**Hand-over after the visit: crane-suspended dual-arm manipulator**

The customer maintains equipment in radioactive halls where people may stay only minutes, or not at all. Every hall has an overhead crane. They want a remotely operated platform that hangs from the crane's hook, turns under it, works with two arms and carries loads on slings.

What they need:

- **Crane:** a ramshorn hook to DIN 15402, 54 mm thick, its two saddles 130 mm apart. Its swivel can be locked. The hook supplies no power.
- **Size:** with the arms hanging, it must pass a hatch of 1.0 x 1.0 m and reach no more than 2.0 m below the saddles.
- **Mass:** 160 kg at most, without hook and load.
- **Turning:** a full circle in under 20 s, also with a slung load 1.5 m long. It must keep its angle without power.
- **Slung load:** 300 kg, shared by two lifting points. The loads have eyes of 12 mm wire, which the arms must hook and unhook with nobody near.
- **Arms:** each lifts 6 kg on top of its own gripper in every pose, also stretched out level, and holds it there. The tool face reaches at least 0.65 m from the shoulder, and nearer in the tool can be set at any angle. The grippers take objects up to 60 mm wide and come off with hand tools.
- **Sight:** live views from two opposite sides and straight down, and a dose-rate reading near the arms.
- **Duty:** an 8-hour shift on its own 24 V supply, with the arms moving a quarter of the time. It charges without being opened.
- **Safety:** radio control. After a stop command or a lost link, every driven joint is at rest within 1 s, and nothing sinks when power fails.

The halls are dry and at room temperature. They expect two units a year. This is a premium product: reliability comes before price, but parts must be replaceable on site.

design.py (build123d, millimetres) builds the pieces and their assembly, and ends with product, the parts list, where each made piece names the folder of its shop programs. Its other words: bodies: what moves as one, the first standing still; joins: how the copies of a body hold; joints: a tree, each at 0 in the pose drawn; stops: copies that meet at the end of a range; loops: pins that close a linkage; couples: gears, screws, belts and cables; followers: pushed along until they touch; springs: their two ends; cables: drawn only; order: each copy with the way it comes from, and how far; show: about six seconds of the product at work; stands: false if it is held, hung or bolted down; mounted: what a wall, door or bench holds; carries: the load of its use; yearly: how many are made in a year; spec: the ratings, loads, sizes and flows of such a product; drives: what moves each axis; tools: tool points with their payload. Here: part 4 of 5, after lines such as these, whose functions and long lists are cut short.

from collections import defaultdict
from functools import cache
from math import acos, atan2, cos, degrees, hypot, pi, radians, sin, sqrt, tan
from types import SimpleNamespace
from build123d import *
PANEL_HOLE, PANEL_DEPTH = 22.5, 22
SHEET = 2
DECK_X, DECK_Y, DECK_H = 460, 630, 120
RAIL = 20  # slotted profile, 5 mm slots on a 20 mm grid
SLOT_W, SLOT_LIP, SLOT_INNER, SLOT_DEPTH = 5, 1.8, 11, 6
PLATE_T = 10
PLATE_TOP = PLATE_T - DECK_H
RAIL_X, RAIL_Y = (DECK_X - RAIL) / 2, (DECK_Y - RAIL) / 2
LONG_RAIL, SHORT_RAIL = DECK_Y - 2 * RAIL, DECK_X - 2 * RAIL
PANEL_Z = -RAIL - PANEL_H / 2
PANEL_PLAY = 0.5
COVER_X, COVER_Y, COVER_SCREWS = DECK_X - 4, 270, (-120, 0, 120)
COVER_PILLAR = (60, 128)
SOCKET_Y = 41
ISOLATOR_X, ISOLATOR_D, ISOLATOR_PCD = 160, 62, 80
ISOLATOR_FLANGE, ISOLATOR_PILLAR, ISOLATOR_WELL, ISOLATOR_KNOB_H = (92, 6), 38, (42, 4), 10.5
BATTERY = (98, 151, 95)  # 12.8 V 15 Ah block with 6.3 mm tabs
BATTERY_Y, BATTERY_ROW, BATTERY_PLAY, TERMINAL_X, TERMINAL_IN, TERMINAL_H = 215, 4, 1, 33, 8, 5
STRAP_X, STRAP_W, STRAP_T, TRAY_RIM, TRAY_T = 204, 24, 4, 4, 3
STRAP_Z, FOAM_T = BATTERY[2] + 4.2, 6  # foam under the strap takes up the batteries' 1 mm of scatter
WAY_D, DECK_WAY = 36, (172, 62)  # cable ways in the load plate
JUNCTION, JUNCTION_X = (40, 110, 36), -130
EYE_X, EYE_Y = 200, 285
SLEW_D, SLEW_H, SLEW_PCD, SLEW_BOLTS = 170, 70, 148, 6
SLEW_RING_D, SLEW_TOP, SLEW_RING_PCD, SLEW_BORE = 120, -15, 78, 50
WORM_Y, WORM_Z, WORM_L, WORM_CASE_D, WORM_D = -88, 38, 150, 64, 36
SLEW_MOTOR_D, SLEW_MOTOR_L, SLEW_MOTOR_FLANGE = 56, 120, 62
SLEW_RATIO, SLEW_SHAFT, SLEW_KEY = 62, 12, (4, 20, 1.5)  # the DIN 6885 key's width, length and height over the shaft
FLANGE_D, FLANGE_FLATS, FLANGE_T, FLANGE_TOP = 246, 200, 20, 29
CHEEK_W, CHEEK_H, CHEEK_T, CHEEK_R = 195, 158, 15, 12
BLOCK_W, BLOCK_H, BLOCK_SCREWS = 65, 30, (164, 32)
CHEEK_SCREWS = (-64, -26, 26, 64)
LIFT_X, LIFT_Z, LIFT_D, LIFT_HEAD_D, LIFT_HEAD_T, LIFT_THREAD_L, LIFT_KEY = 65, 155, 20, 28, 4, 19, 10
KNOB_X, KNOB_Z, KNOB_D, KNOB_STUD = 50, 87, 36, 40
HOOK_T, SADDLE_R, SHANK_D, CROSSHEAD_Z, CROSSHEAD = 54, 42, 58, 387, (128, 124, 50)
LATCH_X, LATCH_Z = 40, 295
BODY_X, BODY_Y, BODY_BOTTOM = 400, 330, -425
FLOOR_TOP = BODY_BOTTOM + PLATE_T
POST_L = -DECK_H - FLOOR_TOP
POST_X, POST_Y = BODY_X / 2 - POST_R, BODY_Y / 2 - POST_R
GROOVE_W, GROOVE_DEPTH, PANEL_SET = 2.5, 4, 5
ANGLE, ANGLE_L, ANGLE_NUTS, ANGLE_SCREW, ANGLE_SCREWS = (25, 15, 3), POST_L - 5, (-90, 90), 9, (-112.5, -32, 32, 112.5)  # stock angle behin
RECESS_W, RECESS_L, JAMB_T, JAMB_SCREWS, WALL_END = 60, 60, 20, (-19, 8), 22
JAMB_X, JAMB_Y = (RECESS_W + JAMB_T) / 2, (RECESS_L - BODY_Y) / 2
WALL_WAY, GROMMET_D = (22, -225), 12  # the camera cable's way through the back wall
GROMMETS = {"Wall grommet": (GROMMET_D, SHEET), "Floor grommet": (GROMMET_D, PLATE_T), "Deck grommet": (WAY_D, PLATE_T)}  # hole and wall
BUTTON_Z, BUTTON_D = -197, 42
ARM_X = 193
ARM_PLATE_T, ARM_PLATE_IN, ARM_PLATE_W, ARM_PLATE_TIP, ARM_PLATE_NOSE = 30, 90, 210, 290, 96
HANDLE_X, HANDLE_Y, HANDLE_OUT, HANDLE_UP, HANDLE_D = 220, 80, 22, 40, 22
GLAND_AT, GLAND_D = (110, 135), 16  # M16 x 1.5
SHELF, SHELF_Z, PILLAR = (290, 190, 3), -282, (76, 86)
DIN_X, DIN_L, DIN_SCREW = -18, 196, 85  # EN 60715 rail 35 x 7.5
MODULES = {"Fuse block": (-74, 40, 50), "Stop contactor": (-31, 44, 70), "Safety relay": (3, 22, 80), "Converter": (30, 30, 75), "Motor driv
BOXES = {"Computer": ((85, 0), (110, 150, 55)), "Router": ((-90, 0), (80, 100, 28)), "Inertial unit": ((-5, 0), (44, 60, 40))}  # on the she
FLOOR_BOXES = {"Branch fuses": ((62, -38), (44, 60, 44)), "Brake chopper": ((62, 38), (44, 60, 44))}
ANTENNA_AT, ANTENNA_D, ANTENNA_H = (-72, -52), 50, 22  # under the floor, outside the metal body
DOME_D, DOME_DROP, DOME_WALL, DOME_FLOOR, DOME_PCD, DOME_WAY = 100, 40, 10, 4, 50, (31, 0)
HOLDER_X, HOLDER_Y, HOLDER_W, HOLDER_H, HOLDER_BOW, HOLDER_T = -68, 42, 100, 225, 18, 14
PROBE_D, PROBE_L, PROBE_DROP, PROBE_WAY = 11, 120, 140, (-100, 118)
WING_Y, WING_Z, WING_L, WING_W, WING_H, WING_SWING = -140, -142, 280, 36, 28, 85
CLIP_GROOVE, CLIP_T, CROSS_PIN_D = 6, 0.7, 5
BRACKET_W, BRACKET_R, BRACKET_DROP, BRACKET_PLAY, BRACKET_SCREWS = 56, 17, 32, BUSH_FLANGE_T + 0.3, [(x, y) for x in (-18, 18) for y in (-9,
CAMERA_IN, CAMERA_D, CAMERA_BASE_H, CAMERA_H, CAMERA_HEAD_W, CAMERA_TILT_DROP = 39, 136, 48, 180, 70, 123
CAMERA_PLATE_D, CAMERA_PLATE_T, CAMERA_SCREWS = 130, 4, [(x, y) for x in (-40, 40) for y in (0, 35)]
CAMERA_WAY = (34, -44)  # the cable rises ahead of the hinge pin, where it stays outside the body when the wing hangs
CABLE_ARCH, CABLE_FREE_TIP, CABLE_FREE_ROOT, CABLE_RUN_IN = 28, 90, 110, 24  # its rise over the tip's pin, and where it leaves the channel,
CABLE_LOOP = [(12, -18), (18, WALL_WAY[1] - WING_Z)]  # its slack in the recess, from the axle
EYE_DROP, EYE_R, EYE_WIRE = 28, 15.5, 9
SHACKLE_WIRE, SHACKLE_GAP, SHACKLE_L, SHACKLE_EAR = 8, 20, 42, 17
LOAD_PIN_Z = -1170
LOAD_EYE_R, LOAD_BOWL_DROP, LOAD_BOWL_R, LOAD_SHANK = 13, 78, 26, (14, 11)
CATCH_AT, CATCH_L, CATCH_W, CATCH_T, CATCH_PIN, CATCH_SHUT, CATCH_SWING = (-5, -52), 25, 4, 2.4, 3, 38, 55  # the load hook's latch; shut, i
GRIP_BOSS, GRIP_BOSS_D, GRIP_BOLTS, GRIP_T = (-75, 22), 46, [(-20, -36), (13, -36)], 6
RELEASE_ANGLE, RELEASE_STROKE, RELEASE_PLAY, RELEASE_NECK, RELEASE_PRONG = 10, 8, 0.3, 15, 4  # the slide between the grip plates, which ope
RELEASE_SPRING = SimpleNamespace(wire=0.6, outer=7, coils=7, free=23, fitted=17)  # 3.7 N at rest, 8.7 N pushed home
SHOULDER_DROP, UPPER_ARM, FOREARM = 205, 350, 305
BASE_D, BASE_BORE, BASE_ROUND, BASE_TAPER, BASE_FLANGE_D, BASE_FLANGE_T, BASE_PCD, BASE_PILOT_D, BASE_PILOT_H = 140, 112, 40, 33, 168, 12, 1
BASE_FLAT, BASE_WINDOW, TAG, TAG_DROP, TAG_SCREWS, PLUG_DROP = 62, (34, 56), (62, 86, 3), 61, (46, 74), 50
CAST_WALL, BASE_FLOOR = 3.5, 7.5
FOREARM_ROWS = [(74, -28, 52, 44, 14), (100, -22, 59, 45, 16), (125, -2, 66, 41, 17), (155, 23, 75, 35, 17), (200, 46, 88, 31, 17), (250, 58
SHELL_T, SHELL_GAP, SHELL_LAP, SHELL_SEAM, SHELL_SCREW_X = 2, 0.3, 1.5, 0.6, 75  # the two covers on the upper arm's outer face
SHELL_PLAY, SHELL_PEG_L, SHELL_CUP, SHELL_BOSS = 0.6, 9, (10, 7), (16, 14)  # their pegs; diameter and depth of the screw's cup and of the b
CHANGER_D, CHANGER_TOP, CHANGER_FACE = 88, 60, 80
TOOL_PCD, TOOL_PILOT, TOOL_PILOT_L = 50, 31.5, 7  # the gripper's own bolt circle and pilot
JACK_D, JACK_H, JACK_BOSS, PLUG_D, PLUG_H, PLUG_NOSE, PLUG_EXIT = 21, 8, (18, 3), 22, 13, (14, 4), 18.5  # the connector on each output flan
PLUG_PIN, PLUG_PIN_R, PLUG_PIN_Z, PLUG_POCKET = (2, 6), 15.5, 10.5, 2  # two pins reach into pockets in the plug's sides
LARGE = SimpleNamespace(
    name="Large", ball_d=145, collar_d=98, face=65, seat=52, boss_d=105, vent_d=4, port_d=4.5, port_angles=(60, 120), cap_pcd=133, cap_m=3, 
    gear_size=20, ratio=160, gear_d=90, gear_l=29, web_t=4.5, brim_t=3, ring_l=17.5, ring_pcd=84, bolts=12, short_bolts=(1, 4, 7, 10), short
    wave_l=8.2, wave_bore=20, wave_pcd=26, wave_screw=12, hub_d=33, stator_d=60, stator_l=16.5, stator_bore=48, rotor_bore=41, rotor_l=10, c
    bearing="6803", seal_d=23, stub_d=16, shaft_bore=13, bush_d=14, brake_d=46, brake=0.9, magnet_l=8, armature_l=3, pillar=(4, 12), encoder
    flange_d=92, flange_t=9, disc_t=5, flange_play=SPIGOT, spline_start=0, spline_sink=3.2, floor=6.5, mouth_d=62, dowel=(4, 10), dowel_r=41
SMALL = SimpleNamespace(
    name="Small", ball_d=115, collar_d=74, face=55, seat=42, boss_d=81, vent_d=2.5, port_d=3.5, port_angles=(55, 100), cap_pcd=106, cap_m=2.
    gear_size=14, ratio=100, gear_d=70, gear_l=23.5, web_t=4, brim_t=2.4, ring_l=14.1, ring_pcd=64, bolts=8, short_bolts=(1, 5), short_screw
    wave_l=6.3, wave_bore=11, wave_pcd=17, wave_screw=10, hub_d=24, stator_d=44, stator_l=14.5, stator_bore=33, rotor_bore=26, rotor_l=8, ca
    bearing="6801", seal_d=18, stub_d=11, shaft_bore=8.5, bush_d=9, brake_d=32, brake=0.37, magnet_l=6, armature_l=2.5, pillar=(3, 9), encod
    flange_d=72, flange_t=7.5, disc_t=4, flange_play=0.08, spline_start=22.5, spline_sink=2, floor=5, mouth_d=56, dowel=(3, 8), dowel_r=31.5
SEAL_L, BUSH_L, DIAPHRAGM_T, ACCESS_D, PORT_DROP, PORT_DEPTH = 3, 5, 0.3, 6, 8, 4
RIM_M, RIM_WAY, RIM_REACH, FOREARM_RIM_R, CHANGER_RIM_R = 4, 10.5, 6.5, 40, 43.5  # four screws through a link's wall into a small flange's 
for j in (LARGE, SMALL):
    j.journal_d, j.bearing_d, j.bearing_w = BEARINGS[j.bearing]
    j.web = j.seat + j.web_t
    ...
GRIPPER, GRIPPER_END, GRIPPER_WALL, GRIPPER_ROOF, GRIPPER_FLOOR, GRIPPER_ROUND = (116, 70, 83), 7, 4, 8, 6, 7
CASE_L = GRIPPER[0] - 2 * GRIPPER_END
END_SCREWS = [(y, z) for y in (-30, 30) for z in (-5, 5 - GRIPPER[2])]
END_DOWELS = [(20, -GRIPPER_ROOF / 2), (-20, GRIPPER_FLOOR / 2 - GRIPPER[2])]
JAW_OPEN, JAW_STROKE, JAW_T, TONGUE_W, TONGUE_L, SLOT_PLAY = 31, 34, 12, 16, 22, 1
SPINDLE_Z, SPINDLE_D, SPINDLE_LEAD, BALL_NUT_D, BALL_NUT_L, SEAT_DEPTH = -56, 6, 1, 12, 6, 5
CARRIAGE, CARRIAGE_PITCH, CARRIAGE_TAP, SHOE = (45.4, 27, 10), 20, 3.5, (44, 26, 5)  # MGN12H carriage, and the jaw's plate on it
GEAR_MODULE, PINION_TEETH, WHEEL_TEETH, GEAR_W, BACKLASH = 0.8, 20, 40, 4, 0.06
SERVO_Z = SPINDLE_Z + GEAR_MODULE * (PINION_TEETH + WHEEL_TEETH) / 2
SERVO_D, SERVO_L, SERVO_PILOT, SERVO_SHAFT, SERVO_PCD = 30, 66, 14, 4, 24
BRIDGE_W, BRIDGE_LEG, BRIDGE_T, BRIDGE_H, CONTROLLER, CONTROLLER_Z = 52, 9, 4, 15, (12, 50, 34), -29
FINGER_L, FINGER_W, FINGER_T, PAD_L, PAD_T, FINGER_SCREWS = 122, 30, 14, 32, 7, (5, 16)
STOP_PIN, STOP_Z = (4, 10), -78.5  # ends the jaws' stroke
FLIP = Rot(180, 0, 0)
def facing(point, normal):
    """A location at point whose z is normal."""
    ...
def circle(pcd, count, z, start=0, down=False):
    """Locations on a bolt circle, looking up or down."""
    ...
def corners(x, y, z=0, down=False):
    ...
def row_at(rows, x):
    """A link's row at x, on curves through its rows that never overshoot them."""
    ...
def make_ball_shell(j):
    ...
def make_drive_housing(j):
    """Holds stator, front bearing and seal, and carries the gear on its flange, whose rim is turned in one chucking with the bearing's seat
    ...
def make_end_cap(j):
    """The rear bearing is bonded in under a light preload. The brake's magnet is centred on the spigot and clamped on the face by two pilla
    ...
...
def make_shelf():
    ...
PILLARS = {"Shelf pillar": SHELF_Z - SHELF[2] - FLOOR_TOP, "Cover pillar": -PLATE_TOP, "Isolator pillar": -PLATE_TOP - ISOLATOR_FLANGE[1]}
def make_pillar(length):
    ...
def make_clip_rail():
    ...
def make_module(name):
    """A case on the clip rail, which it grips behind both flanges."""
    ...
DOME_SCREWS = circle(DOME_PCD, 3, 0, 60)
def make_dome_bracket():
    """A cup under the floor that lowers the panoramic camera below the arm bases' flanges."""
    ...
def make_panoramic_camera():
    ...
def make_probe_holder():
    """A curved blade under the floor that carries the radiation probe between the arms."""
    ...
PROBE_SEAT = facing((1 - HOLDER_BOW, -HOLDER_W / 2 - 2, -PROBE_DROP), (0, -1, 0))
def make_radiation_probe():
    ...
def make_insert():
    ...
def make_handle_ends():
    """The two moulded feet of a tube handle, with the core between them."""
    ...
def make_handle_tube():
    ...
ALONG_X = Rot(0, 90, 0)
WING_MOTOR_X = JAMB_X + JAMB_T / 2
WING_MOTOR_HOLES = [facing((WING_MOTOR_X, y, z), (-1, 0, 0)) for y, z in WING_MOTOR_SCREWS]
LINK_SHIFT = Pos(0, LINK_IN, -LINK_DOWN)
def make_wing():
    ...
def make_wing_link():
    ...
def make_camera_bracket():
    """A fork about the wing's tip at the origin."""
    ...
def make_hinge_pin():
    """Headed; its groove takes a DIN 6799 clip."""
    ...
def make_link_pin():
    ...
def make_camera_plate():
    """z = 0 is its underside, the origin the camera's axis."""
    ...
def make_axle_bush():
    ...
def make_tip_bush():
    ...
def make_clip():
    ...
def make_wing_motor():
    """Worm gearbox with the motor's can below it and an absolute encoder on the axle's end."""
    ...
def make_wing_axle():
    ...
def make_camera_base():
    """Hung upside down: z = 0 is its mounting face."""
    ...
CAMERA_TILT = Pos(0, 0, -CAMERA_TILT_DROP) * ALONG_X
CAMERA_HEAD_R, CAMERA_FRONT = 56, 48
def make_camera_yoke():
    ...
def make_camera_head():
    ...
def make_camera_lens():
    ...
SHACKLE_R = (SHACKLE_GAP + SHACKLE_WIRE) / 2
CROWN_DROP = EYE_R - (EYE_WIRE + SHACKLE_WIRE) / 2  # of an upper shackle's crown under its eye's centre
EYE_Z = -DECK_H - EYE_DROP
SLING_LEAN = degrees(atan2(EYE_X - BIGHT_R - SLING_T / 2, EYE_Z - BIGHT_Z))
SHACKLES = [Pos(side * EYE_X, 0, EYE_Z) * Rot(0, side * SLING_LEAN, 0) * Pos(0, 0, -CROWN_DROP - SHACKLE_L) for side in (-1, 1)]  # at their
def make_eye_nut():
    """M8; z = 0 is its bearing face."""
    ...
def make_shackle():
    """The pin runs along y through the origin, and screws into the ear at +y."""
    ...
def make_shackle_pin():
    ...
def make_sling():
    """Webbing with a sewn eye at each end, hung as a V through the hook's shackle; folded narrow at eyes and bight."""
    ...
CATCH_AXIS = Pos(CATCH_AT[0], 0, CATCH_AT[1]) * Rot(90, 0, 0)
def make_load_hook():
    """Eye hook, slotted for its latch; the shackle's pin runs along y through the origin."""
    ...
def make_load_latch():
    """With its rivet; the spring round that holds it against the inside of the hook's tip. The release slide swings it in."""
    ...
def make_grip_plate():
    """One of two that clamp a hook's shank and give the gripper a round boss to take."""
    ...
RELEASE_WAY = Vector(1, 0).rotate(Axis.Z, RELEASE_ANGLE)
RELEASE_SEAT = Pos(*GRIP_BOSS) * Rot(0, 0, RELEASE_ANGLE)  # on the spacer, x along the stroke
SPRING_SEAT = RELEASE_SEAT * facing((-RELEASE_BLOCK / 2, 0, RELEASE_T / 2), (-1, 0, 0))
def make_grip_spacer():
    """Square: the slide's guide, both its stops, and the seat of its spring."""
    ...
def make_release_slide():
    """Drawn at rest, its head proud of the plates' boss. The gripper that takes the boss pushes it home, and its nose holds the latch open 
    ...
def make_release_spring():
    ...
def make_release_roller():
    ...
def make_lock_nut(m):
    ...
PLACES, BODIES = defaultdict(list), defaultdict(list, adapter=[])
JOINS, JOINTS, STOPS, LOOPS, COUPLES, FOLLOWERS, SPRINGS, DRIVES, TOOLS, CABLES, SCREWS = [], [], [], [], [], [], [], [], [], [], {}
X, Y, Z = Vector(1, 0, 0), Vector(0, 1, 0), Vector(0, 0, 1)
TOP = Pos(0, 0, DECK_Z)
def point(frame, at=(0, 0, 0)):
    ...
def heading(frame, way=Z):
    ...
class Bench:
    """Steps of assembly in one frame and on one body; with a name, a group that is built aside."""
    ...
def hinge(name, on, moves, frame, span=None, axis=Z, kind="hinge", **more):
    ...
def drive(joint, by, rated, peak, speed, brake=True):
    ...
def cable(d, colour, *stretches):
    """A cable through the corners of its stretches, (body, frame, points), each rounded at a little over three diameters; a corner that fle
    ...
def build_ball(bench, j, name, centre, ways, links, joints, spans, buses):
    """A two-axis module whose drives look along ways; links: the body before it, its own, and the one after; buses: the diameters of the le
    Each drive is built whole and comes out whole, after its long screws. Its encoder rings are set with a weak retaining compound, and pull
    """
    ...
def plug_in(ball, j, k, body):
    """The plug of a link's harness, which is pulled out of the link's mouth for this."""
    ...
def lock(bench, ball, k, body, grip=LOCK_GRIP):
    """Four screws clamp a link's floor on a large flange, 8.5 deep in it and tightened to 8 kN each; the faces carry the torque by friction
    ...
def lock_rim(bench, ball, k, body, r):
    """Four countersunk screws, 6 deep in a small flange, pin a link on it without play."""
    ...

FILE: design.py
def build_gripper(bench, side, place, jack):
    hand, spindle, pinion = (f"{side} {body}" for body in ("hand", "gripper spindle", "gripper rotor"))
    jaws = [f"{side} jaw", f"{side} second jaw"]
    gripper = bench.aside(f"{side} gripper", place, hand)
    ends, bearing = GRIPPER_ENDS, Pos(0, SPINDLE_Z, 0)
    motor_end = gripper.put("Motor end", ends[0])
    stop = Pos(0, STOP_Z, SEAT_DEPTH) * FLIP
    gripper.put("Stop pin", ends[0] * stop, X, 20, join=(motor_end, "press"))
    screw = gripper.aside(f"{side} ball screw", body=spindle)
    axis, opened = Pos(0, 0, SPINDLE_Z) * ALONG_X, Pos(JAW_OPEN, 0, 0)
    shaft, *nuts = screw.unit([("Ball screw", axis, None), *[("Ball nut", half * opened * axis, jaw) for half, jaw in zip(HALVES, jaws)]])
    blocks = []
    for half, jaw in zip(HALVES, jaws):
        slide = screw.aside(f"{jaw} with its guide", half, jaw)
        blocks.append(slide.put("Jaw", opened))
        slide.unit([("Guide rail", GUIDE_SEAT, hand), ("Guide carriage", opened * CARRIAGE_SEAT, None)], Y, 20)
        slide.screws("ISO4762", 3, 8, [opened * CARRIAGE_SEAT * hole * Pos(0, 0, SHOE[2]) for hole in CARRIAGE_HOLES])
        screw.at(half).take(slide, X, 110)  # the nut is screwed into it, and set with threadlocker
    gears = Pos(0.5 - CASE_L / 2, 0, 0) * ALONG_X
    wheel = screw.put("Spindle wheel", Pos(0, 0, SPINDLE_Z) * gears, -X, 20, join=(shaft, "press"))
    for end, way in zip(ends, (-X, X)):
        screw.at(Pos(), hand).bearing("685", end * bearing, way, 20, spindle, shaft=shaft)  # pressed on by its inner ring; the outer one slides into the end plate
    gripper.take(screw, X, 40)
    servo = gripper.aside(f"{side} gripper motor", ends[0] * Pos(0, SERVO_Z, 0) * FLIP)
    bridge = servo.put("Motor bridge")
    for at in BRIDGE_DOWELS:
        servo.dowel(SMALL, Pos(*at) * FLIP, bridge)
    half_tooth = Rot(0, 0, -180 / PINION_TEETH)
    motor = servo.unit([("Gripper motor", Pos(0, 0, BRIDGE_H), None), ("Gripper motor shaft", Pos(0, 0, BRIDGE_H) * half_tooth, pinion)], Z, 30)
    servo.screws("ISO4762", 3, 8, circle(SERVO_PCD, 2, BRIDGE_H - BRIDGE_T, down=True))
    hub = servo.at(Pos(0, 0, GEAR_W + 0.5) * half_tooth * FLIP, pinion)
    gear = hub.put("Motor pinion", way=Z, travel=20)
    hub.put("Set screw", SET_SCREW_PLACE, Y, 15)
    gripper.take(servo, X, 110)
    gripper.screws("ISO10642", 3, 16, [ends[0] * Pos(y, z, GRIPPER_END) for y, z in BRIDGE_SCREWS])
    shell = gripper.aside(f"{side} gripper case")
    case = shell.put("Gripper case")
    for face in (end * Pos(*at) for end in ends for at in END_DOWELS):
        shell.dowel(SMALL, face, case)
    shell.dowel(LARGE, Pos(TOOL_PCD / 2, 0, 0), case)
    gripper.take(shell, X, 130)
    port = gripper.aside(f"{side} port end", ends[1])
    port_end = port.put("Port end")
    pin = port.put("Stop pin", stop, -Z, 20, join=(port_end, "press"))
    port.put("Gripper controller", way=-Z, travel=20)
    port.screws("ISO10642", 3, 14, [Pos(y, z, GRIPPER_END) for y, z in CONTROLLER_SCREWS])
    gripper.take(port, X, 30)
    gripper.screws("ISO10642", 3, 12, [end * Pos(y, z, GRIPPER_END) for end in ends for y, z in END_SCREWS])
    gripper.screws("ISO10642", 4, 10, GUIDE_SCREWS)  # last, so that the rails settle parallel to the spindle
    for half, jaw in zip(HALVES, jaws):
        root = gripper.at(half * opened * Pos(0, 0, -GRIPPER[2]), jaw)
        finger = root.put("Finger", way=X, travel=30)
        root.screws("ISO4762", 4, 16, [facing((PAD_T + FINGER_T - 4, 0, -z), X) for z in FINGER_SCREWS])
        for z in (0, PAD_L - LINING_L):
            root.put("Finger lining", Pos(0, 0, z - FINGER_L), -X, 10, join=(finger, "glue"))
    changer = gripper.aside(f"{side} tool changer", Pos(0, 0, CHANGER_FACE) * FLIP)
    flange = changer.put("Tool changer")
    changer.put("Joint plug", Pos(0, 0, SMALL.flange_top), Z, 20, join=(jack, "press"))
    for place in plug_pins(PLUG_PIN_R, SMALL.flange_top):
        changer.at(place).put("Plug pin", FLIP, Z, 15, join=(flange, "press"))
    gripper.take(changer, Z, 30)
    Bench(changer.frame, hand, steps=gripper.steps).screws("ISO10642", 6, 14, circle(TOOL_PCD, 4, SMALL.flange_top, 45, down=True))
    for jaw, way in zip(jaws, (X, -X)):
        hinge(jaw, hand, jaw, gripper.frame * axis, [-JAW_OPEN, JAW_STROKE - JAW_OPEN], Z if way == X else -Z, "slide")
    hinge(spindle, hand, spindle, gripper.frame * axis)
    hinge(pinion, hand, pinion, gripper.frame * Pos(0, 0, SERVO_Z) * ALONG_X)
    COUPLES.extend([{"follows": spindle, "drive": jaws[0], "ratio": -360 / SPINDLE_LEAD, "between": [shaft, nuts[0]], "unit": True},
                    {"follows": jaws[1], "drive": spindle, "ratio": -SPINDLE_LEAD / 360, "between": [nuts[1], shaft], "unit": True},
                    {"follows": pinion, "drive": spindle, "ratio": -WHEEL_TEETH / PINION_TEETH, "between": [gear, wheel]}])
    drive(jaws[0], motor, 200, 200, 40)  # the controller limits the grip to 200 N
    STOPS.append({"joint": jaws[0], "at": JAW_STROKE - JAW_OPEN, "between": [blocks[0], pin]})
    # A drive gives its rated torque without pause, and up to its peak for as long as the controller's thermal model allows; at rest the brakes hold 145 and 37 N m.
    # The arm lifts its payload in every pose, also stretched out level.
    TOOLS.append({"on": flange, "at": point(gripper.frame), "payload_kg": 6})
    front, exit_z = CASE_L / 2 - CONTROLLER[0], CHANGER_FACE - SMALL.flange_top - PLUG_EXIT
    for y, colour in ((-5, "orange"), (5, "grey")):
        cable(3, colour, (hand, gripper.frame, [(BRIDGE_H + SERVO_L - CASE_L / 2, y, SERVO_Z - 5), (front, y, SERVO_Z - 5)]))
    cable(4, "black", (hand, gripper.frame, [(PLUG_D / 2, 0, exit_z), (front - 14, 0, exit_z), (front, 0, exit_z - 3.5)]))
    return gripper


def build_arm(bench, side):
    """bench stands at the shoulder's centre, x outward."""
    shoulder, upper, elbow, fore, wrist, hand = (f"{side} {link}" for link in ("shoulder", "upper arm", "elbow", "forearm", "wrist", "hand"))
    axes = [f"{side} A{k}" for k in range(1, 7)]
    base = bench.aside(f"{side} base")
    base.put("Arm base")
    tag = base.aside(f"{side} connector", TAG_PLANE.location)
    tag.put("Connector plate")
    jack = Pos(0, TAG_DROP - PLUG_DROP, TAG[2])
    panel_part(tag, "Arm socket", jack, TAG[2])
    base.take(tag, -Y, 40)
    base.screws("ISO7380", 3, 8, [TAG_PLANE.location * place for place in corners(TAG_SCREWS[0] / 2, TAG_SCREWS[1] / 2, TAG[2])])
    link = Plane((0, 0, 0), x_dir=-Z, z_dir=-Y).location
    first = build_ball(bench, LARGE, f"{side} shoulder ball", (0, 0, 0), (Z, X), ("platform", shoulder, upper), axes[:2], (170, 170), (6, 5))
    plug_in(first, LARGE, 0, "platform")
    plug_in(first, LARGE, 1, upper)
    base.take(first, -Z, 60)
    lock(base, first, 0, "platform", BASE_FLOOR)
    bench.take(base, -Z, 60)
    holes = circle(BASE_PCD, 4, SHOULDER_DROP - BASE_FLANGE_T, 45, down=True)
    for pair, way in ((holes[:2], Y), (holes[2:], -Y)):
        bench.screws("ISO4762", 6, 25, pair, side=way * 200)
    bench.put("Arm plug", TAG_PLANE.location * jack, -Y, 30)
    bench.put("Upper arm", link, X, 60, upper)
    lock(bench, first, 1, upper)
    second = build_ball(bench, LARGE, f"{side} elbow ball", (0, 0, -UPPER_ARM), (X, -Z), (upper, elbow, fore), axes[2:4], (155, 170), (5, 4))
    plug_in(second, LARGE, 0, upper)
    plug_in(second, LARGE, 1, fore)
    bench.take(second, -X, 60)
    lock(bench, second, 0, upper)
    for place in SHELL_PLACES:
        half = bench.at(link * place, upper)
        half.put("Arm cover", way=Y, travel=30)
        half.screws("ISO4762", 3, 8, [SHELL_SCREW * Pos(0, 0, SHELL_T - SHELL_CUP[1])])
    bench.put("Forearm", Pos(0, 0, -UPPER_ARM) * link, -Z, 60, fore)
    lock(bench, second, 1, fore)
    third = build_ball(bench, SMALL, f"{side} wrist ball", (0, 0, -UPPER_ARM - FOREARM), (X, -Z), (fore, wrist, hand), axes[4:], (170, 170), (4, 4))
    plug_in(third, SMALL, 0, fore)
    bench.take(third, -X, 60)
    lock_rim(bench, third, 0, fore, FOREARM_RIM_R)
    gripper = build_gripper(bench, side, Pos(0, 0, -UPPER_ARM - FOREARM - CHANGER_FACE), third.sockets[1])
    bench.take(gripper, -Z, 60)
    lock_rim(bench, third, 1, hand, CHANGER_RIM_R)
    plug_z, middle = SHOULDER_DROP - PLUG_DROP, lambda rows, x: (x, sum(row_at(rows, x)[:2]) / 2, 0)
    large, small, rim = LARGE.flange_top + PLUG_EXIT, SMALL.flange_top + PLUG_EXIT, PLUG_D / 2
    cable(6, "black", ("platform", bench.frame, [(0, PANEL_DEPTH - TAG[2] - BASE_FLAT, plug_z), (0, 36, plug_z), (0, 36, large), (0, rim, large)]))
    bow = [(rim, large, 0), (35, large, 0), *(middle(CAST_ROWS, x) for x in (100, 175, 250)), (UPPER_ARM - 35, large, 0), (UPPER_ARM - rim, large, 0)]
    cable(5, "black", (upper, bench.frame * link, bow))
    sweep = [(large, rim, 0), (large, 25, 0), *(middle(FOREARM_ROWS, x) for x in (140, 200)), (FOREARM - 35, small - 2, 0), (FOREARM - rim, small, 0)]
    cable(4, "black", (fore, bench.frame * Pos(0, 0, -UPPER_ARM) * link, sweep))
    out = BASE_FLAT + TAG[2] + PLUG_REACH
    # The supply cable loops freely round the base; the controller keeps an upper arm that is raised past 145 degrees off it.
    round_base = [point(Rot(0, 0, angle), (out + 11, 0, plug_z + 6)) for angle in range(-45, 76, 15)]
    loop = [(PLUG_ELBOW, -out, plug_z), (out * tan(radians(30)), -out, plug_z), *round_base, (GLAND_AT[0] - ARM_X, GLAND_AT[1], plug_z + 6)]
    height = FLOOR_TOP + 108
    end = (Rot(0, 0, 0 if side == "right" else 180) * Pos(*box_top("Branch fuses", 12, 8 if side == "right" else -8))).position
    cable(7, "#2a35c8", ("platform", bench.frame, loop), ("platform", bench.frame * Pos(-ARM_X, 0, SHOULDER_DROP - BODY_BOTTOM), [(*GLAND_AT, height), (105, 40, height), (end.X, end.Y, height), end]))


def panel_part(bench, piece, place, thickness=SHEET):
    """A socket or button through a panel, with its nut behind."""
    bench.at(place).put(piece, way=Z, travel=40)
    bench.at(place * Pos(0, 0, -thickness) * FLIP).put("Panel nut", way=Z, travel=30)


def terminal(module, x=0, y=0):
    """A point on top of a module on the clip rail."""
    return DIN_X + x, MODULES[module][0] + y, FLOOR_TOP + MODULES[module][2]


def box_top(name, x=0, y=0):
    """A point on top of a box on the shelf or the floor."""
    (at, size), level = (BOXES[name], SHELF_Z) if name in BOXES else (FLOOR_BOXES[name], FLOOR_TOP)
    return at[0] + x, at[1] + y, level + size[2]


def wire(d, colour, *points):
    cable(d, colour, ("platform", TOP, points))


def over(start, end, height, *via):
    """Up from start, across at height, and down to end."""
    return [start, *((*p[:2], height) for p in (start, *via, end)), end]


ROOT = Pos(0, WING_Y, WING_Z)
TIP = ROOT * Pos(0, -WING_L, 0)
CAMERA = TIP * Pos(0, CAMERA_IN, -BRACKET_DROP - CAMERA_PLATE_T)


def build_wing(bench, end):
    """The recess with its gearmotor, wing and link."""
    wing, link = f"{end} wing", f"{end} link"
    unit = bench.aside(f"{end} recess")
    motor_jamb = unit.put("Motor jamb", Pos(JAMB_X, JAMB_Y, FLOOR_TOP))
    unit.put("Axle bush", ROOT * facing(X * RECESS_W / 2, -X), -X, 30, join=(motor_jamb, "press"))
    motor = unit.unit([("Wing motor", ROOT, None), ("Wing axle", ROOT * ALONG_X, wing)], X, 120)
    unit.screws("ISO10642", 5, 30, [ROOT * place * Pos(0, 0, JAMB_T) for place in WING_MOTOR_HOLES])
    arm = unit.put("Wing", ROOT, -X, 80, wing)
    for way in (X, -X):
        unit.put("Tip bush", TIP * facing(way * WING_W / 2, way), way, 20, wing, (arm, "press"))
    unit.put("Cross pin", ROOT * Pos(0, 0, 1 - WING_H / 2), Z, 50, wing, (arm, "press"))
    unit.put("Link pin", ROOT * LINK_SHIFT * ALONG_X, -X, 90)
    unit.put("Wing link", ROOT * LINK_SHIFT, -X, 80, link)
    other = unit.aside(f"{end} plain jamb")
    plain_jamb = other.put("Plain jamb", Pos(-JAMB_X, JAMB_Y, FLOOR_TOP))
    other.put("Axle bush", ROOT * facing(-X * RECESS_W / 2, X), X, 30, join=(plain_jamb, "press"))
    unit.take(other, -X, 40)
    wall = Plane((0, JAMB_Y + RECESS_L / 2 + SHEET, FLOOR_TOP + POST_L / 2), x_dir=X, z_dir=-Y).location
    back_wall = unit.aside(f"{end} recess wall", wall)
    panel = back_wall.put("Recess wall")
    back_wall.put("Wall grommet", Pos(*WALL_HOLE), -Z, 15, join=(panel, "snap"))
    unit.take(back_wall, Y, 30)
    unit.screws("ISO7380", 4, 10, [wall * Pos(x, z - POST_L / 2, 0) * FLIP for x, z in WALL_SCREWS])
    bench.take(unit, Z, 320)
    hinge(wing, "platform", wing, bench.frame * ROOT, [0, WING_SWING], X)
    hinge(link, "platform", link, bench.frame * ROOT * LINK_SHIFT, axis=X)
    drive(wing, motor, 12, 25, 15, brake=False)  # the worm holds it


def build_camera(bench, end):
    mount, pan, tilt = f"{end} camera", f"{end} camera pan", f"{end} camera tilt"
    camera = bench.aside(mount, CAMERA, mount)
    camera.put("Camera bracket", Pos(0, -CAMERA_IN, BRACKET_DROP + CAMERA_PLATE_T))
    camera.put("Camera plate", way=-Z, travel=20)
    camera.screws("ISO10642", 4, 12, [Pos(x, y - CAMERA_IN, 0) * FLIP for x, y in BRACKET_SCREWS])
    lens = facing((0, 3 - CAMERA_FRONT, -CAMERA_TILT_DROP), -Y)
    base, yoke, head, _ = camera.unit([("Camera base", Pos(), None), ("Camera yoke", Pos(), pan), ("Camera head", Pos(), tilt), ("Camera lens", lens, tilt)], -Z, 30)
    camera.screws("ISO10642", 4, 12, [Pos(x, y, CAMERA_PLATE_T) for x, y in CAMERA_SCREWS])
    bench.take(camera, -Z, 80)
    for place in (TIP, TIP * LINK_SHIFT):
        pin = bench.at(place * Pos(BRACKET_W / 2, 0, 0) * ALONG_X, mount)
        pin.put("Hinge pin", way=Z, travel=70)
        pin.put("Clip", Pos(0, 0, -BRACKET_W - 0.1 - CLIP_T), -X, 14)
    hinge(mount, f"{end} wing", mount, bench.frame * TIP, axis=X)
    LOOPS.append({"between": [f"{end} link", mount], "at": point(bench.frame * TIP * LINK_SHIFT), "axis": heading(bench.frame, X)})
    hinge(pan, mount, pan, camera.frame, [-170, 170])
    hinge(tilt, pan, tilt, camera.frame * CAMERA_TILT, [-20, 90])
    drive(pan, (base, yoke), 0.3, 0.6, 100, brake=False)
    drive(tilt, (yoke, head), 0.2, 0.4, 90, brake=False)
    channel, way = WING_W / 2 - 3.5, 1 if end == "front" else -1
    computer = point(Rot(0, 0, 90 - 90 * way), box_top("Computer", -30, -50 * way))
    wing, beside = f"{end} wing", WALL_WAY[0]
    run = [(beside, CABLE_FREE_TIP - CABLE_RUN_IN - WING_L, 0), (channel, CABLE_FREE_TIP - WING_L, 0), (channel, -CABLE_FREE_ROOT, 0), (beside, CABLE_RUN_IN - CABLE_FREE_ROOT, 0)]
    cable(5, "black", (mount, camera.frame, [(*CAMERA_WAY, 0)]), ((mount, wing), camera.frame, [(*CAMERA_WAY, CAMERA_PLATE_T + BRACKET_DROP + CABLE_ARCH)]), (wing, bench.frame * ROOT, run),
          ("platform", bench.frame * ROOT, [(beside, y, z) for y, z in CABLE_LOOP]), ("platform", bench.frame, [(beside, -82, WALL_WAY[1]), (beside, -82, -180), (*computer[:2], -180), computer]))


def build_rigging(bench, end):
    """Eye nuts, shackles, sling and hook of one end of the deck."""
    bench.each("Eye nut", [Pos(side * EYE_X, 0, -DECK_H) for side in (-1, 1)], -Z, 30)
    sling = bench.at(Pos(), f"{end} sling")
    for place in SHACKLES:
        swing = {"at": point(bench.frame * place, (0, 0, SHACKLE_L - SHACKLE_R)), "axis": heading(bench.frame * place, X), "angle": -90}
        path = [heading(bench.frame * place, Z * CROWN_DROP), heading(bench.frame * place, Y * 60)]
        sling.put("Shackle", place, turn=swing, path=path)
    sling.put("Sling", in_place="threaded")
    for place in SHACKLES:
        sling.put("Shackle pin", place * Rot(90, 0, 0), -Y, 50)
    low = sling.at(Pos(0, 0, LOAD_PIN_Z))
    low.put("Shackle", way=Z, travel=120)
    grip = low.aside(f"{end} hook", body=f"{end} hook")
    hook, latch = grip.unit([("Load hook", Pos(), None), ("Load latch", Pos(), f"{end} latch")])
    plates = [Plane((0, y, 0), x_dir=X, z_dir=-Y).location for y in (LOAD_SHANK[1] / 2 + GRIP_T, -LOAD_SHANK[1] / 2)]
    grip.put("Grip plate", plates[0], Y, 20)
    between = grip.at(plates[0] * Pos(0, 0, GRIP_T))
    release = between.at(Pos(0, 0, RELEASE_PLAY), f"{end} release")
    slide = release.put("Release slide", way=Z, travel=30)
    spring = release.put("Release spring", SPRING_SEAT, body=grip.body, path=[heading(release.frame, RELEASE_WAY * (RELEASE_SPRING.fitted - RELEASE_STROKE + 0.5)), heading(release.frame, Z * 20)])
    spacer = between.put("Grip spacer", RELEASE_SEAT, Z, 30)
    between.put("Release roller", Pos(*GRIP_BOLTS[0]), Z, 30)
    grip.put("Grip plate", plates[1], -Y, 20)
    grip.screws("ISO4762", 5, 30, [plates[1] * Pos(x, z, GRIP_T) for x, z in (*GRIP_BOLTS, GRIP_BOSS)])
    grip.each("Lock nut M5", [plates[0] * Pos(x, z, 0) * FLIP for x, z in (*GRIP_BOLTS, GRIP_BOSS)], Y, 20)
    low.take(grip, -Z, 80)
    low.put("Shackle pin", Rot(90, 0, 0), -Y, 50)
    hinge(sling.body, "platform", sling.body, bench.frame * Pos(0, 0, EYE_Z - EYE_R * cos(radians(SLING_LEAN))), axis=X, slack=True)
    hinge(grip.body, sling.body, grip.body, low.frame, axis=Y, slack=True)
    hinge(f"{end} latch", grip.body, f"{end} latch", low.frame * CATCH_AXIS, [0, CATCH_SWING], holds_by=[latch, hook])
    hinge(release.body, grip.body, release.body, release.frame * SPRING_SEAT, [0, RELEASE_STROKE], -Z, "slide")
    STOPS.extend({"joint": release.body, "at": at, "between": [slide, spacer]} for at in (0, RELEASE_STROKE))
    SPRINGS.append({"copy": spring, "from": [grip.body, point(release.frame * SPRING_SEAT)], "to": [release.body, point(release.frame * SPRING_SEAT, (0, 0, RELEASE_SPRING.fitted))]})
    FOLLOWERS.append({"joint": f"{end} latch", "between": [latch, slide], "toward": -1})

def build_body(bench):
    floor, under = Pos(0, 0, FLOOR_TOP), Pos(0, 0, BODY_BOTTOM)
    plate = bench.put("Floor plate", under)
    for way in (DOME_WAY, PROBE_WAY):
        bench.put("Floor grommet", under * Pos(*way), Z, 20, join=(plate, "snap"))
    for name, (at, _) in FLOOR_BOXES.items():
        bench.put(name, floor * Pos(*at), Z, 20)
    bench.screws("ISO10642", 4, 20, [under * place for place in FLOOR_BOX_SCREWS])
    bench.put("Antenna", under * Pos(*ANTENNA_AT), -Z, 20)
    dome = bench.aside("panoramic camera", under)
    dome.put("Dome bracket")
    dome.put("Panoramic camera", Pos(0, 0, -DOME_DROP), -Z, 20)
    dome.screws("ISO4762", 4, 12, [Pos(0, 0, DOME_FLOOR - DOME_DROP) * place for place in DOME_SCREWS])
    bench.take(dome, -Z, 30)
    probe = bench.aside("probe", under * Pos(HOLDER_X, HOLDER_Y, 0))
    holder = probe.put("Probe holder")
    for place in HOLDER_PLACES:
        probe.put("Insert M4", place, Z, 20, join=(holder, "press"))  # knurled, and melted in with a hot iron
    probe.put("Radiation probe", PROBE_SEAT, -Y, 50, join=(holder, "glue"))
    bench.take(probe, -Z, 30)
    bench.screws("ISO10642", 4, 20, [floor * place for place in DOME_PLACES + [Pos(HOLDER_X, HOLDER_Y) * p for p in HOLDER_PLACES]])
    clip = bench.put("Clip rail", floor * Pos(DIN_X, 0, 0), Z, 30)
    bench.screws("ISO7380", 5, 10, [floor * place * Pos(0, 0, 1) for place in DIN_PLACES])
    for name, (y, _, _) in MODULES.items():
        bench.put(name, floor * Pos(DIN_X, y, 0), Y, 220, join=(clip, "clamp"))  # their own spring clips also let them off one by one
    for half in HALVES:
        side = bench.at(half)
        side.dowel(LARGE, under * BASE_DOWEL, side.put("Arm plate", under, Z, 50))
        side.screws("ISO10642", 6, 20, [under * place for place in LAP_PLACES])
        side.put("Cable gland", floor * Pos(*GLAND_AT), Z, 30)
    bench.each("Shelf pillar", [floor * place for place in corners(*PILLAR)], Z, 30)
    shelf = bench.aside("shelf", Pos(0, 0, SHELF_Z))
    shelf.put("Shelf", Pos(0, 0, -SHELF[2]))
    for name, (at, size) in BOXES.items():
        shelf.put(name, Pos(*at), Z, 20)
        shelf.screws("ISO7380", 4, 10, [Pos(*at, -SHELF[2]) * place for place in box_screws(size)])
    bench.take(shelf, Z, 30)
    bench.screws("ISO7380", 5, 10, corners(*PILLAR, SHELF_Z))
    posts = [Pos(POST_X, POST_Y, POST_MIDDLE), Pos(POST_X, -POST_Y, POST_MIDDLE) * FLIP]
    for k, place in enumerate(half * post for half in HALVES for post in posts):
        post = bench.aside(f"post {k + 1}", place)
        post.put("Body post")
        for face in POST_FACES:
            slot = post.at(face)
            for y in ANGLE_NUTS:
                slot.put("Slot nut", Pos(0, y, 0), (Y * y).normalized(), POST_L / 2)
            slot.put("Panel angle", Plane((ANGLE_BACK, 0, 0), x_dir=-X, z_dir=Y).location, Z, 20)
            slot.screws("ISO7380", 5, 12, [Pos(0, y, ANGLE[2]) for y in ANGLE_NUTS])
        bench.take(post, Z, 320)
    bench.screws("ISO10642", 8, 30, [under * place * FLIP for place in POST_SCREWS])
    for half, end in zip(HALVES, ("front", "rear")):
        build_wing(bench.at(half), end)
    bench.screws("ISO10642", 5, 20, [under * place * FLIP for place in JAMB_SCREW_PLACES])
    for half in HALVES:
        for way in (-1, 1):
            panel = bench.at(half * Plane((way * (POST_X - (END_PANEL_W + PANEL_PLAY) / 2), PANEL_SET - BODY_Y / 2, POST_MIDDLE), x_dir=way * X, z_dir=-Y).location)
            panel.put("End panel", way=way * Y, travel=320)
            panel.screws("ISO7380", 4, 8, [Pos(x, y, SHEET) for x, y in END_PANEL_SCREWS])


def build_deck(bench):
    plate = Pos(0, 0, PLATE_TOP)
    deck = bench.aside("load plate", plate)
    load_plate = deck.put("Load plate")
    for half in HALVES:
        deck.put("Deck grommet", half * Pos(*DECK_WAY, -PLATE_T), -Z, 20, join=(load_plate, "snap"))
    _, wheel, worm = deck.unit([("Slew housing", Pos(), None), ("Slew ring", Pos(), "adapter"), ("Slew worm", WORM_AXIS, "slew worm")], Z, 30)
    deck.screws("ISO4762", 10, 25, [Pos(0, 0, -PLATE_T) * place for place in SLEW_BOLT_PLACES])
    face = WORM_AXIS * Pos(0, 0, WORM_L / 2)
    motor = deck.unit([("Slew motor", face, None), ("Slew motor shaft", face, "slew worm")], X, 60)
    deck.screws("ISO4762", 5, 16, [place * Pos(0, 0, 8) for place in SLEW_MOTOR_BOLTS])
    deck.put("Junction block", Pos(JUNCTION_X, 0, 0), Z, 30)
    deck.screws("ISO4762", 4, 20, [Pos(JUNCTION_X, 0, -PLATE_T) * place for place in JUNCTION_SCREWS])
    bench.take(deck, Z, 40)
    hinge("slew", "adapter", "platform", TOP, [-180, 180])
    hinge("slew worm", "platform", "slew worm", deck.frame * WORM_AXIS)
    COUPLES.append({"follows": "slew worm", "drive": "slew", "ratio": SLEW_RATIO, "between": [worm, wheel], "unit": True})
    drive("slew", motor, 120, 240, 24, brake=False)  # the worm holds it
    bench.screws("ISO10642", 8, 30, [plate * place for place in POST_SCREWS])
    bench.screws("ISO10642", 5, 20, [plate * place for place in JAMB_SCREW_PLACES])
    bench.screws("ISO10642", 8, 20, [plate * place for place in corners(EYE_X, EYE_Y)])
    for end, y in (("front", -EYE_Y), ("rear", EYE_Y)):
        build_rigging(bench.at(Pos(0, y, 0)), end)
    for half, end in zip(HALVES, ("rear", "front")):
        row = bench.at(half * plate * Pos(0, BATTERY_Y, 0))
        row.put("Battery tray", way=Z, travel=30)
        for x in BATTERY_XS:
            block = row.aside(f"battery {len(PLACES['Battery']) + 1}", Pos(x, 0, 0))
            battery = block.put("Battery")
            block.put("Carrying tape", way=Z, travel=70, join=(battery, "glue"))
            row.take(block, Z, 120)
        row.each("Strap spacer", [Pos(x, 0, TRAY_T) for x in (-STRAP_X, STRAP_X)], Z, 120)
        strap = row.aside(f"{end} battery strap", Pos(0, 0, STRAP_Z))
        bar = strap.put("Battery strap")
        strap.put("Foam strip", way=-Z, travel=10, join=(bar, "glue"))
        row.take(strap, Z, 30)
        row.screws("ISO4762", 5, 110, [Pos(x, 0, STRAP_Z + STRAP_T) for x in (-STRAP_X, STRAP_X)])
    for side, kind, studs in SIDES:
        edge = bench.at(side)
        edge.put(f"{kind} rail", Pos(0, 0, PLATE_TOP + RAIL / 2), Y, 40)
        edge.each("Panel stud", [Pos(x, 0, PANEL_Z) * Rot(0, 90 - 90 * way, 0) for x, way in studs], Y, 40)
        edge.put(f"{kind} rail", Pos(0, 0, -RAIL / 2), Z, 40)
    bench.screws("ISO4762", 5, 110, [place * Pos(0, 0, -SLOT_DEPTH - 0.5) for place in TIE_SCREWS])
    bench.each("Deck corner", [Pos(x * SHORT_RAIL / 2, y * LONG_RAIL / 2, PLATE_TOP) * Rot(0, 0, 90 * k) for k, (x, y) in enumerate([(1, 1), (-1, 1), (-1, -1), (1, -1)])], Z, 130)
    bench.screws("ISO10642", 5, 25, [Pos(0, 0, -DECK_H) * place for place in CORNER_SCREWS])
    for k, (side, kind, studs) in enumerate(SIDES):
        panel = bench.aside(f"deck panel {k + 1}", side * Plane((0, STUD_FACE, PANEL_Z), x_dir=-X, z_dir=Y).location)
        panel.put(f"{kind} panel")
        if kind == "Long":
            for piece, way in (("Network socket", -1), ("Charging socket", 1)):
                panel_part(panel, piece, Pos(way * (1 - 2 * k) * SOCKET_Y, 0, SHEET))
        bench.at(side).take(panel, Y, 40)
        Bench(panel.frame, "platform", steps=bench.steps).screws("ISO7380", 4, 10, [Pos(x, y, SHEET) for x, y in panel_screws(studs)])
    bench.each("Cover pillar", corners(*COVER_PILLAR, PLATE_TOP), Z, 30)
    switch = bench.at(Pos(ISOLATOR_X, 0, 0))
    switch.each("Isolator pillar", [Pos(0, 0, PLATE_TOP) * place for place in ISOLATOR_FEET], Z, 30)
    switch.unit([("Isolator", Pos(), None), ("Isolator knob", Pos(0, 0, -ISOLATOR_WELL[1]), None)], Z, 60)
    switch.screws("ISO10642", 5, 16, ISOLATOR_FEET)
    bench.put("Fuse cover", HALVES[1], -X, 80)
    bench.put("Isolator cover", path=[list(Z * (FLANGE_TOP - FLANGE_T - SHEET - 0.2)), list(X * COVER_X / 2)])
    switch.screws("ISO7380", 4, 8, [place * Pos(0, 0, SHEET) for place in ISOLATOR_SCREWS])
    bench.screws("ISO7380", 5, 10, corners(*COVER_PILLAR, SHEET))
    bench.each("Battery lid", [half * Pos(0, LID_Y, 0) for half in HALVES], Z, 30)
    bench.screws("ISO7380", 4, 16, [Pos(x, y, SHEET) for x in (-RAIL_X, RAIL_X) for y in RAIL_SCREWS])


def build_adapter(bench):
    bench.put("Round flange", way=Z, travel=60)
    bench.screws("ISO4762", 8, 50, circle(SLEW_RING_PCD, SLEW_BOLTS, FLANGE_TOP - 9))
    bench.put("Adapter block", Pos(0, 0, FLANGE_TOP), Z, 30)
    bench.screws("ISO4762", 10, 35, corners(BLOCK_SCREWS[0] / 2, BLOCK_SCREWS[1] / 2, FLANGE_TOP + BLOCK_H - 11))
    cheeks = [half * Pos(0, -BLOCK_Y, FLANGE_TOP) * Rot(90, 0, 0) for half in HALVES]
    for cheek in cheeks:
        bench.at(cheek).put("Cheek", way=Z, travel=30)
        bench.at(cheek).screws("ISO4762", 8, 25, [Pos(x, BLOCK_H / 2, CHEEK_T - 7) for x in CHEEK_SCREWS])
    bench.unit([("Crane hook", Pos(), None), ("Crosshead", Pos(0, 0, CROSSHEAD_Z), None), *[("Hook latch", half * Pos(LATCH_X, 0, LATCH_Z), None) for half in HALVES]], Z, 200)
    pins = [Pos(x, -LIFT_GRIP / 2, LIFT_Z) * Rot(90, 0, 0) for x in (-LIFT_X, LIFT_X)]
    bench.each("Lifting pin", pins, -Y, 140)
    bench.each("Lock nut M16", [pin * Pos(0, 0, LIFT_SHOULDER) * FLIP for pin in pins], Y, 40)
    for half in HALVES:
        bench.at(half).each("Star knob", [Pos(x, -HOOK_T / 2 - KNOB_STUD, KNOB_Z) * Rot(90, 0, 0) for x in (-KNOB_X, KNOB_X)], -Y, 40)


def lay_wiring():
    level, row_y, lug_z = FLOOR_TOP + 104, BATTERY_Y - BATTERY[1] / 2 + TERMINAL_IN, PLATE_TOP + BATTERY[2] + TERMINAL_H - 0.4
    bus_z, (way_x, way_y) = PLATE_TOP + JUNCTION[2], DECK_WAY
    for way in (1, -1):
        for k, (a, b) in enumerate((BATTERY_XS[:2], BATTERY_XS[2:])):
            wire(4, "black", *[(x, way * y, lug_z) for x, y in ((a + TERMINAL_X, row_y), (a + TERMINAL_X, row_y - 15), (b - TERMINAL_X, row_y - 15), (b - TERMINAL_X, row_y))])
            for x, bus, colour, lane in ((a - TERMINAL_X, -10, "red", 108 - 12 * k), (b + TERMINAL_X, 10, "black", 102 - 12 * k)):
                end = (JUNCTION_X + bus, way * (46 - 14 * k))
                wire(4, colour, (x, way * row_y, lug_z), (x, way * lane, lug_z), (end[0], way * lane, lug_z), (*end, lug_z), (*end, bus_z))
    wire(6, "red", *over((JUNCTION_X - 10, 12, bus_z), (ISOLATOR_X - 12, 0, -68), -32, (-75, 76), (95, 76))[:-2], (ISOLATOR_X - 45, 14, -32), (ISOLATOR_X - 23, 8, -32))
    wire(6, "red", (ISOLATOR_X + 20, 10, -45), (ISOLATOR_X + 20, 10, -70), (way_x + 8, way_y, -92), *over((way_x + 8, way_y, 0), terminal("Fuse block", 24, 8), level, (115, -45))[1:])
    wire(6, "black", *over((JUNCTION_X + 10, -12, bus_z), (-way_x, -way_y, 0), -45)[:-1], *over((-way_x, -way_y, 0), terminal("Fuse block", -24, 8), level)[1:])
    fuses = lambda x, y: box_top("Branch fuses", x, y)
    for d, colour, start, end, drop in ((6, "red", terminal("Fuse block", 0, -8), terminal("Stop contactor", 0, -8), 8), (6, "red", terminal("Stop contactor", 24, 4), fuses(-10, 0), 8),
                                        (6, "black", terminal("Fuse block", 24, -10), fuses(-10, -20), 14), (7, "black", fuses(-10, 20), terminal("Motor driver", 28, -14), 6),
                                        (6, "black", fuses(12, 22), box_top("Brake chopper", 12), 30), (3, "red", terminal("Safety relay", 28, -6), fuses(-18, 10), 10),
                                        (4, "black", terminal("Fuse block", -28, -5), terminal("Converter", -28, -8), 8), (3, "black", terminal("Safety relay", 10, -5), terminal("Stop contactor", 10, -8), 10),
                                        (3, "black", terminal("Fuse block", -14, -5), terminal("Safety relay", -14, -8), 8)):
        wire(d, colour, *over(start, end, level - drop))
    lead = (way_x - 1, way_y + 9)
    wire(7, "orange", (lead[0], WORM_Y + SLEW_MOTOR_D / 2, PLATE_TOP + WORM_Z), (*lead, PLATE_TOP + WORM_Z), *over((*lead, 0), terminal("Motor driver", 20, -4), level + 8)[1:])
    antenna, riser = (*ANTENNA_AT, FLOOR_TOP), (-88, -108, 0)
    wire(5, "black", *over(antenna, riser, FLOOR_TOP + 40)[:-1], *over(riser, box_top("Router", -20, -35), -215)[1:])
    for way in (1, -1):
        can = (way * (WING_MOTOR_X + 21), way * (WING_Y + 3))
        wire(4, "orange", (*can, WING_Z - 137), *over((*can, 0), terminal("Motor driver", 8 * way, 12), level, (way * 45, way * -95))[1:])
        button = way * (BODY_X / 2 - PANEL_SET + SHEET - PANEL_DEPTH)
        wire(3, "yellow", (button, 0, BUTTON_Z), (way * 156, 0, BUTTON_Z), *over((way * 156, 0, 0), terminal("Safety relay", 22 * way), level + 4)[1:])
        inner = way * (DECK_X / 2 - PANEL_DEPTH)
        lane, low = (way * (way_x + 6), way * (way_y - 10)), PANEL_Z - 30 * (way > 0)
        wire(4, "green", (inner, -SOCKET_Y, PANEL_Z), (way * 190, -SOCKET_Y, PANEL_Z), *([(190, lane[1] - 10, low)] if way > 0 else []), (*lane, low - 14), *over((*lane, 0), box_top("Router", 12 * way, 20 * way), -150)[1:])
        round_slew, end = [(150, 94, 0), (-100, 94, 0)] if way > 0 else [], (JUNCTION_X + 10 * way, 22, bus_z)
        wire(4, "red", (inner, SOCKET_Y, PANEL_Z), *over((way * 188, SOCKET_Y, 0), end, PANEL_Z, *round_slew)[1:])
    for name, module, x, y in (("Computer", "Converter", 30, 105), ("Router", "Converter", -20, 105), ("Computer", "Motor driver", 10, 108), ("Computer", "Safety relay", 45, 106)):
        start = box_top(name, x, 40)
        wire(4, "grey", *over(start, (start[0], y, 0), -195)[:-1], *over((start[0], y, 0), terminal(module, x / 2, 4), level + 16, (start[0], 55))[1:])
    wire(4, "green", *over(box_top("Computer", -40, 10), box_top("Router", 20, 35), -200))
    wire(3, "grey", *over(box_top("Computer", -40, -15), box_top("Inertial unit"), -208))
    way, start = (*DOME_WAY, BODY_BOTTOM), box_top("Computer", 20, -55)
    wire(4, "green", (0, 0, BODY_BOTTOM - DOME_DROP), (0, 0, BODY_BOTTOM - 27), (*DOME_WAY, BODY_BOTTOM - 13), *over(way, (start[0], -106, 0), level - 30)[1:-1], *over((start[0], -106, 0), start, -195)[1:])
    probe = Pos(HOLDER_X, HOLDER_Y, BODY_BOTTOM) * PROBE_SEAT
    wire(3, "black", point(probe, (0, 0, -30)), point(probe, (0, 0, -HOLDER_W - 18)), (*PROBE_WAY, BODY_BOTTOM - 40), *over((*PROBE_WAY, 0), box_top("Computer", -40, 60), -188)[1:])


BATTERY_XS = [(k - (BATTERY_ROW - 1) / 2) * (BATTERY[0] + BATTERY_PLAY) for k in range(BATTERY_ROW)]
robot = Bench(TOP, "platform")
build_body(robot)
build_deck(robot)
for half, end, side in zip(HALVES, ("front", "rear"), ("right", "left")):
    flank = robot.at(half)
    for name, (low, high) in SIDE_PANELS.items():
        door = flank.aside(f"{side} {name.lower()}", Plane((BODY_X / 2 - PANEL_SET, 0, (low + high) / 2), x_dir=Y, z_dir=X).location)
        door.put(name)
        if low < BUTTON_Z < high:
            panel_part(door, "Stop button", Pos(0, BUTTON_Z - (low + high) / 2, SHEET))
        flank.take(door, X, 60)
        Bench(door.frame, "platform", steps=robot.steps).screws("ISO7380", 4, 8, [Pos(y, z, SHEET) for y, z in side_screws(name)])
    handle = flank.at(Pos(HANDLE_X, 0, BODY_BOTTOM + ARM_PLATE_T))
    handle.unit([("Handle ends", Pos(), None), ("Handle tube", Pos(HANDLE_OUT, 0, HANDLE_UP) * Rot(90, 0, 0), None)], X, 100)
    handle.screws("ISO4762", 6, 30, [Pos(0, 0, 12 - ARM_PLATE_T) * place for place in HANDLE_PLACES])
    build_camera(flank, end)
    build_arm(flank.at(Pos(ARM_X, 0, BODY_BOTTOM - SHOULDER_DROP)), side)
build_adapter(robot.at(Pos(), "adapter"))
lay_wiring()


def copies(piece, shape):
    return [place * shape for place in PLACES[piece]]


if __name__ == "__main__":
    assembly = Compound(children=[
        *copies("Floor plate", make_floor_plate()),  # Floor plate
        *copies("Floor grommet", make_grommet(*GROMMETS["Floor grommet"])),  # Floor grommet
        *copies("Branch fuses", make_box(FLOOR_BOXES["Branch fuses"][1])),  # Branch fuses
        *copies("Brake chopper", make_box(FLOOR_BOXES["Brake chopper"][1])),  # Brake chopper
        *copies("Antenna", make_antenna()),  # Antenna
        *copies("Dome bracket", make_dome_bracket()),  # Dome bracket
        *copies("Panoramic camera", make_panoramic_camera()),  # Panoramic camera
        *copies("Probe holder", make_probe_holder()),  # Probe holder
        *copies("Insert M4", make_insert()),  # Insert M4
        *copies("Radiation probe", make_radiation_probe()),  # Radiation probe
        *copies("Clip rail", make_clip_rail()),  # Clip rail
        *copies("Fuse block", make_module("Fuse block")),  # Fuse block
        *copies("Stop contactor", make_module("Stop contactor")),  # Stop contactor
        *copies("Safety relay", make_module("Safety relay")),  # Safety relay
        *copies("Converter", make_module("Converter")),  # Converter
        *copies("Motor driver", make_module("Motor driver")),  # Motor driver
        *copies("Arm plate", make_arm_plate()),  # Arm plate
        *copies("Cable gland", make_cable_gland()),  # Cable gland
        *copies("Shelf pillar", make_pillar(PILLARS["Shelf pillar"])),  # Shelf pillar
        *copies("Shelf", make_shelf()),  # Shelf
        *copies("Computer", make_box(BOXES["Computer"][1])),  # Computer
        *copies("Router", make_box(BOXES["Router"][1])),  # Router
        *copies("Inertial unit", make_box(BOXES["Inertial unit"][1])),  # Inertial unit
        *copies("Body post", make_body_post()),  # Body post
        *copies("Slot nut", make_slot_nut()),  # Slot nut
        *copies("Panel angle", make_panel_angle()),  # Panel angle
        *copies("Motor jamb", make_motor_jamb()),  # Motor jamb
        *copies("Axle bush", make_axle_bush()),  # Axle bush
        *copies("Wing motor", make_wing_motor()),  # Wing motor
        *copies("Wing axle", make_wing_axle()),  # Wing axle
        *copies("Wing", make_wing()),  # Wing
        *copies("Tip bush", make_tip_bush()),  # Tip bush
        *copies("Cross pin", make_spring_pin(CROSS_PIN_D, WING_H - 2)),  # Cross pin
        *copies("Link pin", make_link_pin()),  # Link pin
        *copies("Wing link", make_wing_link()),  # Wing link
        *copies("Plain jamb", make_plain_jamb()),  # Plain jamb
        *copies("Recess wall", make_recess_wall()),  # Recess wall
        *copies("Wall grommet", make_grommet(*GROMMETS["Wall grommet"])),  # Wall grommet
        *copies("End panel", make_end_panel()),  # End panel
        *copies("Load plate", make_load_plate()),  # Load plate
        *copies("Deck grommet", make_grommet(*GROMMETS["Deck grommet"])),  # Deck grommet
        *copies("Slew housing", make_slew_housing()),  # Slew housing
        *copies("Slew ring", make_slew_ring()),  # Slew ring
        *copies("Slew worm", make_slew_worm()),  # Slew worm
        *copies("Slew motor", make_slew_motor()),  # Slew motor
        *copies("Slew motor shaft", make_slew_motor_shaft()),  # Slew motor shaft
        *copies("Junction block", make_junction_block()),  # Junction block
        *copies("Eye nut", make_eye_nut()),  # Eye nut
        *copies("Shackle", make_shackle()),  # Shackle
        *copies("Sling", make_sling()),  # Sling
        *copies("Shackle pin", make_shackle_pin()),  # Shackle pin
        *copies("Load hook", make_load_hook()),  # Load hook
        *copies("Load latch", make_load_latch()),  # Load latch
        *copies("Grip plate", make_grip_plate()),  # Grip plate
        *copies("Grip spacer", make_grip_spacer()),  # Grip spacer
        *copies("Release slide", make_release_slide()),  # Release slide
        *copies("Release spring", make_release_spring()),  # Release spring
        *copies("Release roller", make_release_roller()),  # Release roller
        *copies("Lock nut M5", make_lock_nut(5)),  # Lock nut M5
        *copies("Battery tray", make_battery_tray()),  # Battery tray
        *copies("Battery", make_battery()),  # Battery
        *copies("Carrying tape", make_carrying_tape()),  # Carrying tape
        *copies("Strap spacer", make_strap_spacer()),  # Strap spacer
        *copies("Battery strap", make_battery_strap()),  # Battery strap
        *copies("Foam strip", make_foam_strip()),  # Foam strip
        *copies("Long rail", make_long_rail()),  # Long rail
        *copies("Panel stud", make_panel_stud()),  # Panel stud
        *copies("Short rail", make_short_rail()),  # Short rail
        *copies("Deck corner", make_deck_corner()),  # Deck corner
        *copies("Long panel", make_long_panel()),  # Long panel
        *copies("Network socket", make_network_socket()),  # Network socket
        *copies("Panel nut", make_panel_nut()),  # Panel nut
        *copies("Charging socket", make_charging_socket()),  # Charging socket
        *copies("Short panel", make_short_panel()),  # Short panel
        *copies("Cover pillar", make_pillar(PILLARS["Cover pillar"])),  # Cover pillar
        *copies("Isolator pillar", make_pillar(PILLARS["Isolator pillar"])),  # Isolator pillar
        *copies("Fuse cover", make_fuse_cover()),  # Fuse cover
        *copies("Isolator cover", make_isolator_cover()),  # Isolator cover
        *copies("Isolator", make_isolator()),  # Isolator
        *copies("Isolator knob", make_isolator_knob()),  # Isolator knob
        *copies("Battery lid", make_battery_lid()),  # Battery lid
        *copies("Upper side panel", make_side_panel("Upper side panel")),  # Upper side panel
        *copies("Lower side panel", make_side_panel("Lower side panel")),  # Lower side panel
        *copies("Stop button", make_stop_button()),  # Stop button
        *copies("Handle ends", make_handle_ends()),  # Handle ends
        *copies("Handle tube", make_handle_tube()),  # Handle tube
        *copies("Camera bracket", make_camera_bracket()),  # Camera bracket
        *copies("Camera plate", make_camera_plate()),  # Camera plate
        *copies("Camera base", make_camera_base()),  # Camera base
        *copies("Camera yoke", make_camera_yoke()),  # Camera yoke
        *copies("Camera head", make_camera_head()),  # Camera head
        *copies("Camera lens", make_camera_lens()),  # Camera lens
        *copies("Hinge pin", make_hinge_pin()),  # Hinge pin
        *copies("Clip", make_clip()),  # Clip
        *copies("Arm base", make_arm_base()),  # Arm base
        *copies("Connector plate", make_connector_plate()),  # Connector plate
        *copies("Arm socket", make_arm_socket()),  # Arm socket
        *copies("Arm plug", make_arm_plug()),  # Arm plug
        *copies("Large ball shell", make_ball_shell(LARGE)),  # Large ball shell
        *copies("Large drive housing", make_drive_housing(LARGE)),  # Large drive housing
        *copies("Large seal", make_seal(LARGE.journal_d, LARGE.seal_d, SEAL_L)),  # Large seal
        *copies("Bearing 6803 outer ring", make_bearing("6803", outer=True)),  # Bearing 6803 outer ring
        *copies("Bearing 6803 inner ring", make_bearing("6803", outer=False)),  # Bearing 6803 inner ring
        *copies("Large stator", make_stator(LARGE)),  # Large stator
        *copies("Large rotor shaft", make_rotor_shaft(LARGE)),  # Large rotor shaft

        *copies("Large tube bush", make_tube_bush(LARGE)),  # Large tube bush
        *copies("Large wave hub", make_wave_hub(LARGE)),  # Large wave hub
        *copies("Large rotor", make_rotor(LARGE)),  # Large rotor
        *copies("Large end cap", make_end_cap(LARGE)),  # Large end cap
        *copies("Large brake armature", make_brake_armature(LARGE)),  # Large brake armature
        *copies("Large brake magnet", make_brake_magnet(LARGE)),  # Large brake magnet
        *copies("Large brake pillar", make_brake_pillar(LARGE)),  # Large brake pillar
        *copies("Large brake shim", make_brake_shim(LARGE)),  # Large brake shim
        *copies("Large rotor encoder ring", make_rotor_ring(LARGE)),  # Large rotor encoder ring
        *copies("Large encoder", make_encoder(LARGE)),  # Large encoder
        *copies("Large collar", make_collar(LARGE)),  # Large collar
        *copies("Large flexspline", make_flexspline(LARGE)),  # Large flexspline
        *copies("Large output bearing", make_output_bearing(LARGE)),  # Large output bearing
        *copies("Large circular spline", make_circular_spline(LARGE)),  # Large circular spline
        *copies("Large wave generator", make_wave_generator(LARGE)),  # Large wave generator
        *copies("Large output flange", make_output_flange(LARGE)),  # Large output flange
        *copies("Large inner seal", make_seal(LARGE.stub_d, LARGE.inner_seal_d, SEAL_L)),  # Large inner seal
        *copies("Large dowel", make_dowel(*LARGE.dowel)),  # Large dowel
        *copies("Large cable tube", make_cable_tube(LARGE)),  # Large cable tube
